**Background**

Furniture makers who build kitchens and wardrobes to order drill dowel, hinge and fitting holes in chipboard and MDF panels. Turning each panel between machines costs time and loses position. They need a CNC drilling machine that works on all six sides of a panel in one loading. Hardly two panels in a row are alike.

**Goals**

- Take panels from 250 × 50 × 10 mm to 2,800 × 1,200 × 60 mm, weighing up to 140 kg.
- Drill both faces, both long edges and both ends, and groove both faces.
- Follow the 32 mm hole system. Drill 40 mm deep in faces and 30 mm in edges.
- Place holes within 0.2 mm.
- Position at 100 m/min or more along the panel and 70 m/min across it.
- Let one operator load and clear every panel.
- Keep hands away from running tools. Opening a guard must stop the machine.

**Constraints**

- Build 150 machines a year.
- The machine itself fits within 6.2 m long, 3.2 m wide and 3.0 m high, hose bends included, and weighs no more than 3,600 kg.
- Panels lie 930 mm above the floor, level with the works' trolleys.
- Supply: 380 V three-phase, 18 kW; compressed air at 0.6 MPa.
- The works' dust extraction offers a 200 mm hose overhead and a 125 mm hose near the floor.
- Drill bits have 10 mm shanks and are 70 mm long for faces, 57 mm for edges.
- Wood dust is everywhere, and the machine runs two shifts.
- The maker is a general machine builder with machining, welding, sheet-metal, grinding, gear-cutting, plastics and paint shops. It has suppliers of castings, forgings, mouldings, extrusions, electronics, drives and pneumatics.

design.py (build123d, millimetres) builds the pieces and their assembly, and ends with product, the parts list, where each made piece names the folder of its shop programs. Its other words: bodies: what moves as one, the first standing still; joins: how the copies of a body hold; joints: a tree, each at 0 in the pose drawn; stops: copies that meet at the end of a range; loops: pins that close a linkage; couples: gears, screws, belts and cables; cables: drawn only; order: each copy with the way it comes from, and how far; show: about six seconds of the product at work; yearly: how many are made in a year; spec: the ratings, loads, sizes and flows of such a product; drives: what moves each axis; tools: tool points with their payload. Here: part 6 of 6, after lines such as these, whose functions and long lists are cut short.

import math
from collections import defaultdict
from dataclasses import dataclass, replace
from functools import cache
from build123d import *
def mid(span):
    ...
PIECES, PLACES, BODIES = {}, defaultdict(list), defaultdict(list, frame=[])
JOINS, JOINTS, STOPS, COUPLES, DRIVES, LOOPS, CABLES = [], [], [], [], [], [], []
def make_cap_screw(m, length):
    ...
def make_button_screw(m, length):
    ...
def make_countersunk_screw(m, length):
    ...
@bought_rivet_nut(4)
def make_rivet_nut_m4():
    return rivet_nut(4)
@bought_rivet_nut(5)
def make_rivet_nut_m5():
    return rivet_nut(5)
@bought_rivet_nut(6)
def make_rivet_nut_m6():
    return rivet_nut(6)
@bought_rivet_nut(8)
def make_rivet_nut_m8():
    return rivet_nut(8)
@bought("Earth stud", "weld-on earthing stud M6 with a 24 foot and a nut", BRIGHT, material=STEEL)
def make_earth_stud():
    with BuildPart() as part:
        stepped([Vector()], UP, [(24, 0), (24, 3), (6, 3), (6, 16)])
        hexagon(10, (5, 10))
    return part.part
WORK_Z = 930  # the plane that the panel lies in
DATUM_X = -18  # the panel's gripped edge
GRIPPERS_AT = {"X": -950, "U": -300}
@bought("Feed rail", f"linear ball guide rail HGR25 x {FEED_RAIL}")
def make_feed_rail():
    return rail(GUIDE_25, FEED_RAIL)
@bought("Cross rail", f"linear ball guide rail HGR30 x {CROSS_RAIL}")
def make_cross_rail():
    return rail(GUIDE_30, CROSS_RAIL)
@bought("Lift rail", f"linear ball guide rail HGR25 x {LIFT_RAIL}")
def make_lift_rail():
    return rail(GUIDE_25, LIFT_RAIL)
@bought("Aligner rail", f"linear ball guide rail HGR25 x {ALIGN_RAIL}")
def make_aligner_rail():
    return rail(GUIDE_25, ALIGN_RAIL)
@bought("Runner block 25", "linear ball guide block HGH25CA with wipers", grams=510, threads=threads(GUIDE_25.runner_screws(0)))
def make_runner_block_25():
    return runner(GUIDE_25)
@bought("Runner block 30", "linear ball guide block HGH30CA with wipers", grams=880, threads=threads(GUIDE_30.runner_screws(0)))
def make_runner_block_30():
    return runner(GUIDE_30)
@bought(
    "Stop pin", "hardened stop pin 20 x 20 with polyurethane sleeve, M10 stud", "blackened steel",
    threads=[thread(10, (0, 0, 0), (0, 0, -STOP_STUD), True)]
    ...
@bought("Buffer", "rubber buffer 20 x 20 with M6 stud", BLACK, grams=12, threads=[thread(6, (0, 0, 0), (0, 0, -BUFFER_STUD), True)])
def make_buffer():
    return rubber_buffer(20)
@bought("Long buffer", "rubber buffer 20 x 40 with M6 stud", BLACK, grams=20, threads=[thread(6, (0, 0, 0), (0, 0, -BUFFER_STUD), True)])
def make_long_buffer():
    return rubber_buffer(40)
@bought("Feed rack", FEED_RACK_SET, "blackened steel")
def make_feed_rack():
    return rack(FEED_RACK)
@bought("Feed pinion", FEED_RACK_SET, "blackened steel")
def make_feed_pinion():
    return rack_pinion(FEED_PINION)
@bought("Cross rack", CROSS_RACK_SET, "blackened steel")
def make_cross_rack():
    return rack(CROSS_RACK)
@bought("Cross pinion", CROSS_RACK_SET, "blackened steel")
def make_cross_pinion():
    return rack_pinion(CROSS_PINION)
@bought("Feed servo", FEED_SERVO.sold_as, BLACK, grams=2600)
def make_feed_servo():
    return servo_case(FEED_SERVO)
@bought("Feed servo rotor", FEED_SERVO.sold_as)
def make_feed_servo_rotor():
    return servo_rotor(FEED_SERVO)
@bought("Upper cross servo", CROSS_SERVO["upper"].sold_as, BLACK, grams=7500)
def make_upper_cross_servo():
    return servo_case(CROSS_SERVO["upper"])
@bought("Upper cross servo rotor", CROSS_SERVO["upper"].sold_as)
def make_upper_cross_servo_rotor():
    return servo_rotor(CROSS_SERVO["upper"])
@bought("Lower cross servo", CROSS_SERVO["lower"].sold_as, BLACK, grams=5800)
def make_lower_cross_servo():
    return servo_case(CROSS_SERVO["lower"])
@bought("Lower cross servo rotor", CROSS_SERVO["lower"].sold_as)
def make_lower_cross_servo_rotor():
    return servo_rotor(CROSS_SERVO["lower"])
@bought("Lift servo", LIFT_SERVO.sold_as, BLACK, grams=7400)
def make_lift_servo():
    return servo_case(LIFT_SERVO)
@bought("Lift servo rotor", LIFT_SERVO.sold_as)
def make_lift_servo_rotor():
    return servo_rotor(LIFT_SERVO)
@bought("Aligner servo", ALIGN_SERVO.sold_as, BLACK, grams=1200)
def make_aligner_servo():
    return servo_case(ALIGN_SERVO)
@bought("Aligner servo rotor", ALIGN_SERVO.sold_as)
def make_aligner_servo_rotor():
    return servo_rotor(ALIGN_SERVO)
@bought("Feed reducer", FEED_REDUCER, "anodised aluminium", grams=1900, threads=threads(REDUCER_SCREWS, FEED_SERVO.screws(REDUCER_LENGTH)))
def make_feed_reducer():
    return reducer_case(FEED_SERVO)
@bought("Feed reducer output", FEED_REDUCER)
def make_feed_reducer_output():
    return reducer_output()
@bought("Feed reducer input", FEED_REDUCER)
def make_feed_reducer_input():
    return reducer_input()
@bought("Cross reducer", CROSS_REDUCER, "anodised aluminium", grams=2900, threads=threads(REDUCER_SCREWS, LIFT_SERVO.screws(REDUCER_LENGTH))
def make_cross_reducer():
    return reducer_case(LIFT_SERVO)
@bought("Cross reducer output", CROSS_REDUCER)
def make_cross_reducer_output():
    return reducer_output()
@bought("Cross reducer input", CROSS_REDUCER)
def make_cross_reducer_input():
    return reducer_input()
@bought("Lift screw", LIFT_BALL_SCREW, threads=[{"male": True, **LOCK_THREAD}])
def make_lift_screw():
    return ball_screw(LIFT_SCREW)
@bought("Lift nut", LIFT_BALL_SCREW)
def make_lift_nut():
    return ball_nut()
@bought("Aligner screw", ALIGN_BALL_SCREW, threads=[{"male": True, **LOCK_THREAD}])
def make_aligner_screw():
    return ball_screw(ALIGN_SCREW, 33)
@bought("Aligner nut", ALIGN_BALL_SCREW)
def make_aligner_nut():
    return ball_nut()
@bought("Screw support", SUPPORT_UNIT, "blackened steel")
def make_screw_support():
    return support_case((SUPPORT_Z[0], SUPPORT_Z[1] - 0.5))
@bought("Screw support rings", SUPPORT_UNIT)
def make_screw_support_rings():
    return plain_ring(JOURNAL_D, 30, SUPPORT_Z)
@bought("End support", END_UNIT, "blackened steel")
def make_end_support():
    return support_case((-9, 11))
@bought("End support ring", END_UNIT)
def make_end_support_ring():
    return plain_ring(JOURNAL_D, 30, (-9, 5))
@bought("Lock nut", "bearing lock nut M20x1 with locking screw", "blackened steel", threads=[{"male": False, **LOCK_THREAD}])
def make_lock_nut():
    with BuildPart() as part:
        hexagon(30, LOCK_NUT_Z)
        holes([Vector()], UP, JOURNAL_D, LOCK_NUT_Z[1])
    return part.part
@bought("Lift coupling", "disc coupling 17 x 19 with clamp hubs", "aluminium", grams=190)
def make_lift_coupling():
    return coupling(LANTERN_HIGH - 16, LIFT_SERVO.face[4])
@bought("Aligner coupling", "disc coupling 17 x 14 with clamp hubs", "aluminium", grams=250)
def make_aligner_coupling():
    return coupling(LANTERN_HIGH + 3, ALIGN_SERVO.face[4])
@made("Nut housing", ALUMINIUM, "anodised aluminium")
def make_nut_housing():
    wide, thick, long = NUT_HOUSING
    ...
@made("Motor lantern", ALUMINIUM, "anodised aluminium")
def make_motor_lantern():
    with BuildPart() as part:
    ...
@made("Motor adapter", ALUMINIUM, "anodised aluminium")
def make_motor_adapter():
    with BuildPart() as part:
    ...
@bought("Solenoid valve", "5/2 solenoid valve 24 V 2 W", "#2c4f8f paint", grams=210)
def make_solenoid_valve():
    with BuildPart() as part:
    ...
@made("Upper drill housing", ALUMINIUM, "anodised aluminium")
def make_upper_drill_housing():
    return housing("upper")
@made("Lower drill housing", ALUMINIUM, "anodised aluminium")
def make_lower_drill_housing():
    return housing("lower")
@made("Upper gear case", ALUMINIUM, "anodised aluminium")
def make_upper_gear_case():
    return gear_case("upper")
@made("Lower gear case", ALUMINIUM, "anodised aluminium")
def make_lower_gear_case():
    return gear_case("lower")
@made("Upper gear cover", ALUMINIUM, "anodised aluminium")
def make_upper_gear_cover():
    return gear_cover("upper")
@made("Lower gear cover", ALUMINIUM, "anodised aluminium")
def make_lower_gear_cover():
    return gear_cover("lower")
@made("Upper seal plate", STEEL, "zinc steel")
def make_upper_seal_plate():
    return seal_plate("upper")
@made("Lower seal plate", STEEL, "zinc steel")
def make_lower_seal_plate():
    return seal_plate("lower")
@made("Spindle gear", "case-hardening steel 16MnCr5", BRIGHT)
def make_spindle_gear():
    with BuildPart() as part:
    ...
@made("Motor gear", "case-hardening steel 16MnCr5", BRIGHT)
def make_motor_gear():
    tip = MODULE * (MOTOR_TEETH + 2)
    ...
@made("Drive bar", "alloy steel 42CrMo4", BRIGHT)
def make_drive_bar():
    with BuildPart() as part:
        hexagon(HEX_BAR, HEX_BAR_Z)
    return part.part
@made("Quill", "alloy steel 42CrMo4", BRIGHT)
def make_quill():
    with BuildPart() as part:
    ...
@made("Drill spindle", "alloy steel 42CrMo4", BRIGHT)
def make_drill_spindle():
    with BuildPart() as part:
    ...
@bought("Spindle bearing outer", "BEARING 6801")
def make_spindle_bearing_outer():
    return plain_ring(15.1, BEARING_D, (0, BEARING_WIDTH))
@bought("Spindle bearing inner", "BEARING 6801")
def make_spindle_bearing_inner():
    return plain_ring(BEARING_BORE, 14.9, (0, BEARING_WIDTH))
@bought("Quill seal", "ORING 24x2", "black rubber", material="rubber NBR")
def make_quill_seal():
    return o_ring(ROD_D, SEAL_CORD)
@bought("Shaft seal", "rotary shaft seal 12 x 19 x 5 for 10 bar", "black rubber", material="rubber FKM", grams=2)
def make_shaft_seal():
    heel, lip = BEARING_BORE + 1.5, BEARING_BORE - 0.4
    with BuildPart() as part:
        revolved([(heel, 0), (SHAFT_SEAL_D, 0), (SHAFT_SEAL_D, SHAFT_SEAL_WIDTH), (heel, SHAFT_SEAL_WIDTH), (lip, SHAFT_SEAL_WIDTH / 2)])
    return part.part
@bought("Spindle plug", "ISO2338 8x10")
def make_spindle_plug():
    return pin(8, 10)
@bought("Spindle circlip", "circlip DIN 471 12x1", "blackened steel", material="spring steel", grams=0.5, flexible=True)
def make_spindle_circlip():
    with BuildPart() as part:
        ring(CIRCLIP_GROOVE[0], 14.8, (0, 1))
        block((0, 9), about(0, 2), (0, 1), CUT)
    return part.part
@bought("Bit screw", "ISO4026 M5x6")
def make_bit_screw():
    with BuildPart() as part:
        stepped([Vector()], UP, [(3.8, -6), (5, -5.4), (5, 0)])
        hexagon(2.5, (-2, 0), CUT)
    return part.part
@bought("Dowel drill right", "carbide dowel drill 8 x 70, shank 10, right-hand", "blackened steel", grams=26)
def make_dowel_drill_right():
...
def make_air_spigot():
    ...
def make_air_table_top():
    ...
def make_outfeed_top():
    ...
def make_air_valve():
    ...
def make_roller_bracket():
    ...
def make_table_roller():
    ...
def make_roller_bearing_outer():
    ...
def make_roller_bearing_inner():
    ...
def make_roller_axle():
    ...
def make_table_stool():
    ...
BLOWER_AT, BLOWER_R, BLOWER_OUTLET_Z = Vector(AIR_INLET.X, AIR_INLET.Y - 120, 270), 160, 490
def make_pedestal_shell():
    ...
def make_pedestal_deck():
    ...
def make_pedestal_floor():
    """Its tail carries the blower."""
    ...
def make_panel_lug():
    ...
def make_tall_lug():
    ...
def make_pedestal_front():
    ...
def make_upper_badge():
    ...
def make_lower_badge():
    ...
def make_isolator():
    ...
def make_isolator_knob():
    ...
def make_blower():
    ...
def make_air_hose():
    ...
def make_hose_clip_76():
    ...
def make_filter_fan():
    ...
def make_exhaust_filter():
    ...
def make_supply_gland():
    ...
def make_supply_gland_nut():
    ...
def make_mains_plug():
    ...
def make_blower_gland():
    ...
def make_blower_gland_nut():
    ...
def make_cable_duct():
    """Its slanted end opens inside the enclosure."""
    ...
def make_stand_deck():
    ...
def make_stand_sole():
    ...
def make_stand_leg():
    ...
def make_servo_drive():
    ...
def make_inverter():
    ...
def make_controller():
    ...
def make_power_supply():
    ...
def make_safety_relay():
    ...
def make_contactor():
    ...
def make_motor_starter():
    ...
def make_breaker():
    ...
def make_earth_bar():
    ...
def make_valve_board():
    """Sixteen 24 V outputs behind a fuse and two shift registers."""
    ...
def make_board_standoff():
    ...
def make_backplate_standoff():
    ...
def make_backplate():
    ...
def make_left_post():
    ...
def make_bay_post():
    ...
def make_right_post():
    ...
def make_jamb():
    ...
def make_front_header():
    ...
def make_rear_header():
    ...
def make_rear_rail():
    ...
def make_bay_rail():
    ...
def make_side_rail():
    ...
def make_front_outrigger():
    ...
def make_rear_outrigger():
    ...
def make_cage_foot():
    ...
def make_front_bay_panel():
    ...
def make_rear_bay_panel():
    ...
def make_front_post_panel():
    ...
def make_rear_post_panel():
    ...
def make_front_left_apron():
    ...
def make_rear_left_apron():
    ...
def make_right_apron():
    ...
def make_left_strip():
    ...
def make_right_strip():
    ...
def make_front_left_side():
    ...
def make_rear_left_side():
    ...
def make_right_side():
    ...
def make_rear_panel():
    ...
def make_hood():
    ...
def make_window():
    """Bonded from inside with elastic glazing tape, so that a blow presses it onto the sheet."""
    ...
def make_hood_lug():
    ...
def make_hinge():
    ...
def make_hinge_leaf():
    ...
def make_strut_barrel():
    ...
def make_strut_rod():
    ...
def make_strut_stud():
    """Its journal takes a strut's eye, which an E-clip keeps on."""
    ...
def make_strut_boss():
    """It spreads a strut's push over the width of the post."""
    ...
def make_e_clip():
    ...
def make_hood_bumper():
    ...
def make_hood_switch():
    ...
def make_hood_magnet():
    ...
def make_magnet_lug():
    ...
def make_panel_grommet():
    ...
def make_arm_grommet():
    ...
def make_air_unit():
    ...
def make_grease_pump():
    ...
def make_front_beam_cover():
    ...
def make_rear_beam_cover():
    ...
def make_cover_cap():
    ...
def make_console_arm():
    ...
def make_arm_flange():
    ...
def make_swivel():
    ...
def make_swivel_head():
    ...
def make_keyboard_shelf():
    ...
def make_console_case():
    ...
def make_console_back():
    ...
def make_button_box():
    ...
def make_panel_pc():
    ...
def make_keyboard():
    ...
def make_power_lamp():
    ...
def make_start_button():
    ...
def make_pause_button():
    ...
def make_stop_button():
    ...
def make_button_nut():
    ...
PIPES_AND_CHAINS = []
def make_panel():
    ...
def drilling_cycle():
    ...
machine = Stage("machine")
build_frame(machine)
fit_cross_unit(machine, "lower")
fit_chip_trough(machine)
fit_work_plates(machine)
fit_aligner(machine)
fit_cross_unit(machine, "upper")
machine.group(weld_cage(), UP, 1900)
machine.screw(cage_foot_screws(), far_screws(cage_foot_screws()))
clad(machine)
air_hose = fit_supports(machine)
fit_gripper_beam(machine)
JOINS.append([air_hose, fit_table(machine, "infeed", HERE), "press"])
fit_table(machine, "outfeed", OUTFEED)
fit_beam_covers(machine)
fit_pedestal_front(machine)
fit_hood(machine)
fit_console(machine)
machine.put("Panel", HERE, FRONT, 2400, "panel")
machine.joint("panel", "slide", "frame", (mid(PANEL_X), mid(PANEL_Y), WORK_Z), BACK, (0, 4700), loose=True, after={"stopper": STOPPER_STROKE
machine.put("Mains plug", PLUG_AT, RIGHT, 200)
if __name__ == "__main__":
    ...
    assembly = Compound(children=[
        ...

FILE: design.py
        *[place * make_gripper_carriage() for place in PLACES["Gripper carriage"]],  # Gripper carriage
        *[place * make_motor_bridge() for place in PLACES["Motor bridge"]],  # Motor bridge
        *[place * make_feed_motor_plate() for place in PLACES["Feed motor plate"]],  # Feed motor plate
        *[place * make_x_chain_paddle() for place in PLACES["X chain paddle"]],  # X chain paddle
        *[place * make_u_chain_paddle() for place in PLACES["U chain paddle"]],  # U chain paddle
        *[place * make_lower_jaw() for place in PLACES["Lower jaw"]],  # Lower jaw
        *[place * make_upper_jaw() for place in PLACES["Upper jaw"]],  # Upper jaw
        *[place * make_grip_pad() for place in PLACES["Grip pad"]],  # Grip pad
        *[place * make_clamp_cylinder() for place in PLACES["Clamp cylinder"]],  # Clamp cylinder
        *[place * make_clamp_piston() for place in PLACES["Clamp piston"]],  # Clamp piston
        *[place * make_guide_shaft() for place in PLACES["Guide shaft"]],  # Guide shaft
        *[place * make_guide_bush() for place in PLACES["Guide bush"]],  # Guide bush
        *[place * make_aligner_pad() for place in PLACES["Aligner pad"]],  # Aligner pad
        *[place * make_screw_hanger() for place in PLACES["Screw hanger"]],  # Screw hanger
        *[place * make_aligner_carriage() for place in PLACES["Aligner carriage"]],  # Aligner carriage
        *[place * make_aligner_side() for place in PLACES["Aligner side"]],  # Aligner side
        *[place * make_aligner_bar() for place in PLACES["Aligner bar"]],  # Aligner bar
        *[place * make_aligner_front_bar() for place in PLACES["Aligner front bar"]],  # Aligner front bar
        *[place * make_bow_arm() for place in PLACES["Bow arm"]],  # Bow arm
        *[place * make_bow_link() for place in PLACES["Bow link"]],  # Bow link
        *[place * make_roller_stud() for place in PLACES["Roller stud"]],  # Roller stud
        *[place * make_aligner_roller() for place in PLACES["Aligner roller"]],  # Aligner roller
        *[place * make_base_front() for place in PLACES["Base front"]],  # Base front
        *[place * make_base_rear() for place in PLACES["Base rear"]],  # Base rear
        *[place * make_base_side() for place in PLACES["Base side"]],  # Base side
        *[place * make_base_cross_member() for place in PLACES["Base cross member"]],  # Base cross member
        *[place * make_portal_leg() for place in PLACES["Portal leg"]],  # Portal leg
        *[place * make_left_column() for place in PLACES["Left column"]],  # Left column
        *[place * make_right_column() for place in PLACES["Right column"]],  # Right column
        *[place * make_lower_beam() for place in PLACES["Lower beam"]],  # Lower beam
        *[place * make_upper_beam() for place in PLACES["Upper beam"]],  # Upper beam
        *[place * make_beam_cap() for place in PLACES["Beam cap"]],  # Beam cap
        *[place * make_near_pad() for place in PLACES["Near pad"]],  # Near pad
        *[place * make_far_pad() for place in PLACES["Far pad"]],  # Far pad
        *[place * make_foot_bracket() for place in PLACES["Foot bracket"]],  # Foot bracket
        *[place * make_foot_sole() for place in PLACES["Foot sole"]],  # Foot sole
        *[place * make_levelling_foot() for place in PLACES["Levelling foot"]],  # Levelling foot
        *[place * make_nut_m20() for place in PLACES["Nut M20"]],  # Nut M20
        *[place * make_sill_post() for place in PLACES["Sill post"]],  # Sill post
        *[place * make_front_bearer() for place in PLACES["Front bearer"]],  # Front bearer
        *[place * make_rear_bearer() for place in PLACES["Rear bearer"]],  # Rear bearer
        *[place * make_front_bearer_post() for place in PLACES["Front bearer post"]],  # Front bearer post
        *[place * make_rear_bearer_post() for place in PLACES["Rear bearer post"]],  # Rear bearer post
        *[place * make_front_work_plate() for place in PLACES["Front work plate"]],  # Front work plate
        *[place * make_rear_work_plate() for place in PLACES["Rear work plate"]],  # Rear work plate
        *[place * make_stopper_cylinder() for place in PLACES["Stopper cylinder"]],  # Stopper cylinder
        *[place * make_stopper_pin() for place in PLACES["Stopper pin"]],  # Stopper pin
        *[place * make_length_sensor() for place in PLACES["Length sensor"]],  # Length sensor
        *[place * make_sensor_nut() for place in PLACES["Sensor nut"]],  # Sensor nut
        *[place * make_chip_trough() for place in PLACES["Chip trough"]],  # Chip trough
        *[place * make_trough_end() for place in PLACES["Trough end"]],  # Trough end
        *[place * make_chip_port() for place in PLACES["Chip port"]],  # Chip port
        *[place * make_chain_trough() for place in PLACES["Chain trough"]],  # Chain trough
        *[place * make_rating_plate() for place in PLACES["Rating plate"]],  # Rating plate
        *[place * make_air_table_pan() for place in PLACES["Air table pan"]],  # Air table pan
        *[place * make_outfeed_pan() for place in PLACES["Outfeed pan"]],  # Outfeed pan
        *[place * make_pan_end() for place in PLACES["Pan end"]],  # Pan end
        *[place * make_pan_joint_plate() for place in PLACES["Pan joint plate"]],  # Pan joint plate
        *[place * make_pan_rib() for place in PLACES["Pan rib"]],  # Pan rib
        *[place * make_air_spigot() for place in PLACES["Air spigot"]],  # Air spigot
        *[place * make_air_table_top() for place in PLACES["Air table top"]],  # Air table top
        *[place * make_outfeed_top() for place in PLACES["Outfeed top"]],  # Outfeed top
        *[place * make_air_valve() for place in PLACES["Air valve"]],  # Air valve
        *[place * make_roller_bracket() for place in PLACES["Roller bracket"]],  # Roller bracket
        *[place * make_table_roller() for place in PLACES["Table roller"]],  # Table roller
        *[place * make_roller_bearing_outer() for place in PLACES["Roller bearing outer"]],  # Roller bearing outer
        *[place * make_roller_bearing_inner() for place in PLACES["Roller bearing inner"]],  # Roller bearing inner
        *[place * make_roller_axle() for place in PLACES["Roller axle"]],  # Roller axle
        *[place * make_table_stool() for place in PLACES["Table stool"]],  # Table stool
        *[place * make_pedestal_shell() for place in PLACES["Pedestal shell"]],  # Pedestal shell
        *[place * make_pedestal_deck() for place in PLACES["Pedestal deck"]],  # Pedestal deck
        *[place * make_pedestal_floor() for place in PLACES["Pedestal floor"]],  # Pedestal floor
        *[place * make_panel_lug() for place in PLACES["Panel lug"]],  # Panel lug
        *[place * make_tall_lug() for place in PLACES["Tall lug"]],  # Tall lug
        *[place * make_pedestal_front() for place in PLACES["Pedestal front"]],  # Pedestal front
        *[place * make_upper_badge() for place in PLACES["Upper badge"]],  # Upper badge
        *[place * make_lower_badge() for place in PLACES["Lower badge"]],  # Lower badge
        *[place * make_isolator() for place in PLACES["Isolator"]],  # Isolator
        *[place * make_isolator_knob() for place in PLACES["Isolator knob"]],  # Isolator knob
        *[place * make_blower() for place in PLACES["Blower"]],  # Blower
        *[place * make_air_hose() for place in PLACES["Air hose"]],  # Air hose
        *[place * make_hose_clip_76() for place in PLACES["Hose clip 76"]],  # Hose clip 76
        *[place * make_filter_fan() for place in PLACES["Filter fan"]],  # Filter fan
        *[place * make_exhaust_filter() for place in PLACES["Exhaust filter"]],  # Exhaust filter
        *[place * make_supply_gland() for place in PLACES["Supply gland"]],  # Supply gland
        *[place * make_supply_gland_nut() for place in PLACES["Supply gland nut"]],  # Supply gland nut
        *[place * make_mains_plug() for place in PLACES["Mains plug"]],  # Mains plug
        *[place * make_blower_gland() for place in PLACES["Blower gland"]],  # Blower gland
        *[place * make_blower_gland_nut() for place in PLACES["Blower gland nut"]],  # Blower gland nut
        *[place * make_cable_duct() for place in PLACES["Cable duct"]],  # Cable duct
        *[place * make_stand_deck() for place in PLACES["Stand deck"]],  # Stand deck
        *[place * make_stand_sole() for place in PLACES["Stand sole"]],  # Stand sole
        *[place * make_stand_leg() for place in PLACES["Stand leg"]],  # Stand leg
        *[place * make_servo_drive() for place in PLACES["Servo drive"]],  # Servo drive
        *[place * make_inverter() for place in PLACES["Inverter"]],  # Inverter
        *[place * make_controller() for place in PLACES["Controller"]],  # Controller
        *[place * make_power_supply() for place in PLACES["Power supply"]],  # Power supply
        *[place * make_safety_relay() for place in PLACES["Safety relay"]],  # Safety relay
        *[place * make_contactor() for place in PLACES["Contactor"]],  # Contactor
        *[place * make_motor_starter() for place in PLACES["Motor starter"]],  # Motor starter
        *[place * make_breaker() for place in PLACES["Breaker"]],  # Breaker
        *[place * make_earth_bar() for place in PLACES["Earth bar"]],  # Earth bar
        *[place * make_valve_board() for place in PLACES["Valve board"]],  # Valve board
        *[place * make_board_standoff() for place in PLACES["Board standoff"]],  # Board standoff
        *[place * make_backplate_standoff() for place in PLACES["Backplate standoff"]],  # Backplate standoff
        *[place * make_backplate() for place in PLACES["Backplate"]],  # Backplate
        *[place * make_left_post() for place in PLACES["Left post"]],  # Left post
        *[place * make_bay_post() for place in PLACES["Bay post"]],  # Bay post
        *[place * make_right_post() for place in PLACES["Right post"]],  # Right post
        *[place * make_jamb() for place in PLACES["Jamb"]],  # Jamb
        *[place * make_front_header() for place in PLACES["Front header"]],  # Front header
        *[place * make_rear_header() for place in PLACES["Rear header"]],  # Rear header
        *[place * make_rear_rail() for place in PLACES["Rear rail"]],  # Rear rail
        *[place * make_bay_rail() for place in PLACES["Bay rail"]],  # Bay rail
        *[place * make_side_rail() for place in PLACES["Side rail"]],  # Side rail
        *[place * make_front_outrigger() for place in PLACES["Front outrigger"]],  # Front outrigger
        *[place * make_rear_outrigger() for place in PLACES["Rear outrigger"]],  # Rear outrigger
        *[place * make_cage_foot() for place in PLACES["Cage foot"]],  # Cage foot
        *[place * make_front_bay_panel() for place in PLACES["Front bay panel"]],  # Front bay panel
        *[place * make_rear_bay_panel() for place in PLACES["Rear bay panel"]],  # Rear bay panel
        *[place * make_front_post_panel() for place in PLACES["Front post panel"]],  # Front post panel
        *[place * make_rear_post_panel() for place in PLACES["Rear post panel"]],  # Rear post panel
        *[place * make_front_left_apron() for place in PLACES["Front left apron"]],  # Front left apron
        *[place * make_rear_left_apron() for place in PLACES["Rear left apron"]],  # Rear left apron
        *[place * make_right_apron() for place in PLACES["Right apron"]],  # Right apron
        *[place * make_left_strip() for place in PLACES["Left strip"]],  # Left strip
        *[place * make_right_strip() for place in PLACES["Right strip"]],  # Right strip
        *[place * make_front_left_side() for place in PLACES["Front left side"]],  # Front left side
        *[place * make_rear_left_side() for place in PLACES["Rear left side"]],  # Rear left side
        *[place * make_right_side() for place in PLACES["Right side"]],  # Right side
        *[place * make_rear_panel() for place in PLACES["Rear panel"]],  # Rear panel
        *[place * make_hood() for place in PLACES["Hood"]],  # Hood
        *[place * make_window() for place in PLACES["Window"]],  # Window
        *[place * make_hood_lug() for place in PLACES["Hood lug"]],  # Hood lug
        *[place * make_hinge() for place in PLACES["Hinge"]],  # Hinge
        *[place * make_hinge_leaf() for place in PLACES["Hinge leaf"]],  # Hinge leaf
        *[place * make_strut_barrel() for place in PLACES["Strut barrel"]],  # Strut barrel
        *[place * make_strut_rod() for place in PLACES["Strut rod"]],  # Strut rod
        *[place * make_strut_stud() for place in PLACES["Strut stud"]],  # Strut stud
        *[place * make_strut_boss() for place in PLACES["Strut boss"]],  # Strut boss
        *[place * make_e_clip() for place in PLACES["E-clip"]],  # E-clip
        *[place * make_hood_bumper() for place in PLACES["Hood bumper"]],  # Hood bumper
        *[place * make_hood_switch() for place in PLACES["Hood switch"]],  # Hood switch
        *[place * make_hood_magnet() for place in PLACES["Hood magnet"]],  # Hood magnet
        *[place * make_magnet_lug() for place in PLACES["Magnet lug"]],  # Magnet lug
        *[place * make_panel_grommet() for place in PLACES["Panel grommet"]],  # Panel grommet
        *[place * make_arm_grommet() for place in PLACES["Arm grommet"]],  # Arm grommet
        *[place * make_air_unit() for place in PLACES["Air unit"]],  # Air unit
        *[place * make_grease_pump() for place in PLACES["Grease pump"]],  # Grease pump
        *[place * make_front_beam_cover() for place in PLACES["Front beam cover"]],  # Front beam cover
        *[place * make_rear_beam_cover() for place in PLACES["Rear beam cover"]],  # Rear beam cover
        *[place * make_cover_cap() for place in PLACES["Cover cap"]],  # Cover cap
        *[place * make_console_arm() for place in PLACES["Console arm"]],  # Console arm
        *[place * make_arm_flange() for place in PLACES["Arm flange"]],  # Arm flange
        *[place * make_swivel() for place in PLACES["Swivel"]],  # Swivel
        *[place * make_swivel_head() for place in PLACES["Swivel head"]],  # Swivel head
        *[place * make_keyboard_shelf() for place in PLACES["Keyboard shelf"]],  # Keyboard shelf
        *[place * make_console_case() for place in PLACES["Console case"]],  # Console case
        *[place * make_console_back() for place in PLACES["Console back"]],  # Console back
        *[place * make_button_box() for place in PLACES["Button box"]],  # Button box
        *[place * make_panel_pc() for place in PLACES["Panel PC"]],  # Panel PC
        *[place * make_keyboard() for place in PLACES["Keyboard"]],  # Keyboard
        *[place * make_power_lamp() for place in PLACES["Power lamp"]],  # Power lamp
        *[place * make_start_button() for place in PLACES["Start button"]],  # Start button
        *[place * make_pause_button() for place in PLACES["Pause button"]],  # Pause button
        *[place * make_stop_button() for place in PLACES["Stop button"]],  # Stop button
        *[place * make_button_nut() for place in PLACES["Button nut"]],  # Button nut
        *[place * make_panel() for place in PLACES["Panel"]],  # Panel
        *[place * make_button_screw(4, 16) for place in PLACES["Button screw M4x16"]],  # Button screw M4x16
        *[place * make_button_screw(5, 8) for place in PLACES["Button screw M5x8"]],  # Button screw M5x8
        *[place * make_button_screw(5, 12) for place in PLACES["Button screw M5x12"]],  # Button screw M5x12
        *[place * make_button_screw(5, 16) for place in PLACES["Button screw M5x16"]],  # Button screw M5x16
        *[place * make_button_screw(6, 12) for place in PLACES["Button screw M6x12"]],  # Button screw M6x12
        *[place * make_button_screw(6, 16) for place in PLACES["Button screw M6x16"]],  # Button screw M6x16
        *[place * make_button_screw(8, 12) for place in PLACES["Button screw M8x12"]],  # Button screw M8x12
        *[place * make_button_screw(8, 16) for place in PLACES["Button screw M8x16"]],  # Button screw M8x16
        *[place * make_cap_screw(3, 8) for place in PLACES["Cap screw M3x8"]],  # Cap screw M3x8
        *[place * make_cap_screw(4, 8) for place in PLACES["Cap screw M4x8"]],  # Cap screw M4x8
        *[place * make_cap_screw(4, 16) for place in PLACES["Cap screw M4x16"]],  # Cap screw M4x16
        *[place * make_cap_screw(4, 25) for place in PLACES["Cap screw M4x25"]],  # Cap screw M4x25
        *[place * make_cap_screw(4, 30) for place in PLACES["Cap screw M4x30"]],  # Cap screw M4x30
        *[place * make_cap_screw(6, 16) for place in PLACES["Cap screw M6x16"]],  # Cap screw M6x16
        *[place * make_cap_screw(6, 20) for place in PLACES["Cap screw M6x20"]],  # Cap screw M6x20
        *[place * make_cap_screw(6, 25) for place in PLACES["Cap screw M6x25"]],  # Cap screw M6x25
        *[place * make_cap_screw(6, 30) for place in PLACES["Cap screw M6x30"]],  # Cap screw M6x30
        *[place * make_cap_screw(6, 35) for place in PLACES["Cap screw M6x35"]],  # Cap screw M6x35
        *[place * make_cap_screw(6, 50) for place in PLACES["Cap screw M6x50"]],  # Cap screw M6x50
        *[place * make_cap_screw(6, 60) for place in PLACES["Cap screw M6x60"]],  # Cap screw M6x60
        *[place * make_cap_screw(6, 65) for place in PLACES["Cap screw M6x65"]],  # Cap screw M6x65
        *[place * make_cap_screw(8, 16) for place in PLACES["Cap screw M8x16"]],  # Cap screw M8x16
        *[place * make_cap_screw(8, 20) for place in PLACES["Cap screw M8x20"]],  # Cap screw M8x20
        *[place * make_cap_screw(8, 25) for place in PLACES["Cap screw M8x25"]],  # Cap screw M8x25
        *[place * make_cap_screw(8, 30) for place in PLACES["Cap screw M8x30"]],  # Cap screw M8x30
        *[place * make_cap_screw(8, 35) for place in PLACES["Cap screw M8x35"]],  # Cap screw M8x35
        *[place * make_cap_screw(8, 45) for place in PLACES["Cap screw M8x45"]],  # Cap screw M8x45
        *[place * make_cap_screw(8, 65) for place in PLACES["Cap screw M8x65"]],  # Cap screw M8x65
        *[place * make_cap_screw(8, 130) for place in PLACES["Cap screw M8x130"]],  # Cap screw M8x130
        *[place * make_cap_screw(10, 20) for place in PLACES["Cap screw M10x20"]],  # Cap screw M10x20
        *[place * make_cap_screw(10, 25) for place in PLACES["Cap screw M10x25"]],  # Cap screw M10x25
        *[place * make_countersunk_screw(4, 16) for place in PLACES["Countersunk screw M4x16"]],  # Countersunk screw M4x16
        *[place * make_countersunk_screw(5, 16) for place in PLACES["Countersunk screw M5x16"]],  # Countersunk screw M5x16
        *[place * make_countersunk_screw(5, 20) for place in PLACES["Countersunk screw M5x20"]],  # Countersunk screw M5x20
        *[place * make_countersunk_screw(5, 25) for place in PLACES["Countersunk screw M5x25"]],  # Countersunk screw M5x25
        *[place * make_countersunk_screw(6, 20) for place in PLACES["Countersunk screw M6x20"]],  # Countersunk screw M6x20
    ])

product = {
    "name": "Six-sided CNC panel drilling machine",
    "yearly": 150,
    "pieces": PIECES,
    "bodies": dict(BODIES),
    "joins": JOINS,
    "joints": JOINTS,
    "stops": STOPS,
    "loops": LOOPS,
    "couples": COUPLES,
    "drives": DRIVES,
    # The heaviest board, 2,800 x 1,200 x 60, lies on the tables, and the two grippers tow it.
    "tools": [{"on": f"Lower jaw-{n}", "at": [DATUM_X, y, WORK_Z], "payload_kg": 70} for n, y in enumerate(GRIPPERS_AT.values(), 1)],
    # Rails:
    #   380 V three-phase, 35 A: plug, supply cable, gland, isolator, 40 A breaker. The 50 A contactor feeds drives, inverters and motor starters.
    #   24 V, 10 A: the power supply, behind the breaker; for controller, panel PC, safety relay, valve boards (2 A fuses), brakes, fan and grease pump.
    #   Earth: from the supply cable to the earth bar, and on to backplate, pedestal, its front and the base; each motor cable has an earth core.
    #   Air, 0.6 MPa: the air unit; blue lines to the valves of both slides, both grippers and the stopper.
    # Loads, all through the floor duct:
    #   Servos X, U, Y, Z, V, W, A: servo drives 1 to 7 (18 A peak), a power and an encoder cable each; the Z and W power cables carry the brakes.
    #   Routers: inverters 1 and 2. Drill motors: motor starters 1 and 2. Blower: motor starter 3, through the pedestal's back.
    #   Solenoids: valve board 1 for the upper head (15), 2 for the lower head and both cups (12), 3 for grippers, stopper and motor starters (6).
    #   Length sensor and pressure switch: controller inputs. Start and pause buttons, keyboard: the panel PC. Lamp: its 24 V terminals.
    #   Stop button and hood switch: the safety relay's two channels; it drops the contactor, the brakes close, and the jaws stay shut.
    "cables": CABLES + PIPES_AND_CHAINS,
    "order": machine.steps,
    "show": drilling_cycle(),
    "spec": {
        "grams": 3200000,
        "volts": 380,
        "watts": 18000,
        "flows": [
            {"of": "air", "bar": 0.03, "in": [AIR_INLET.X, AIR_INLET.Y, BLOWER_OUTLET_Z], "out": [AIR_INLET.X, AIR_INLET.Y, mid(PAN_Z)], "bore": 65}
        ],
    },
}
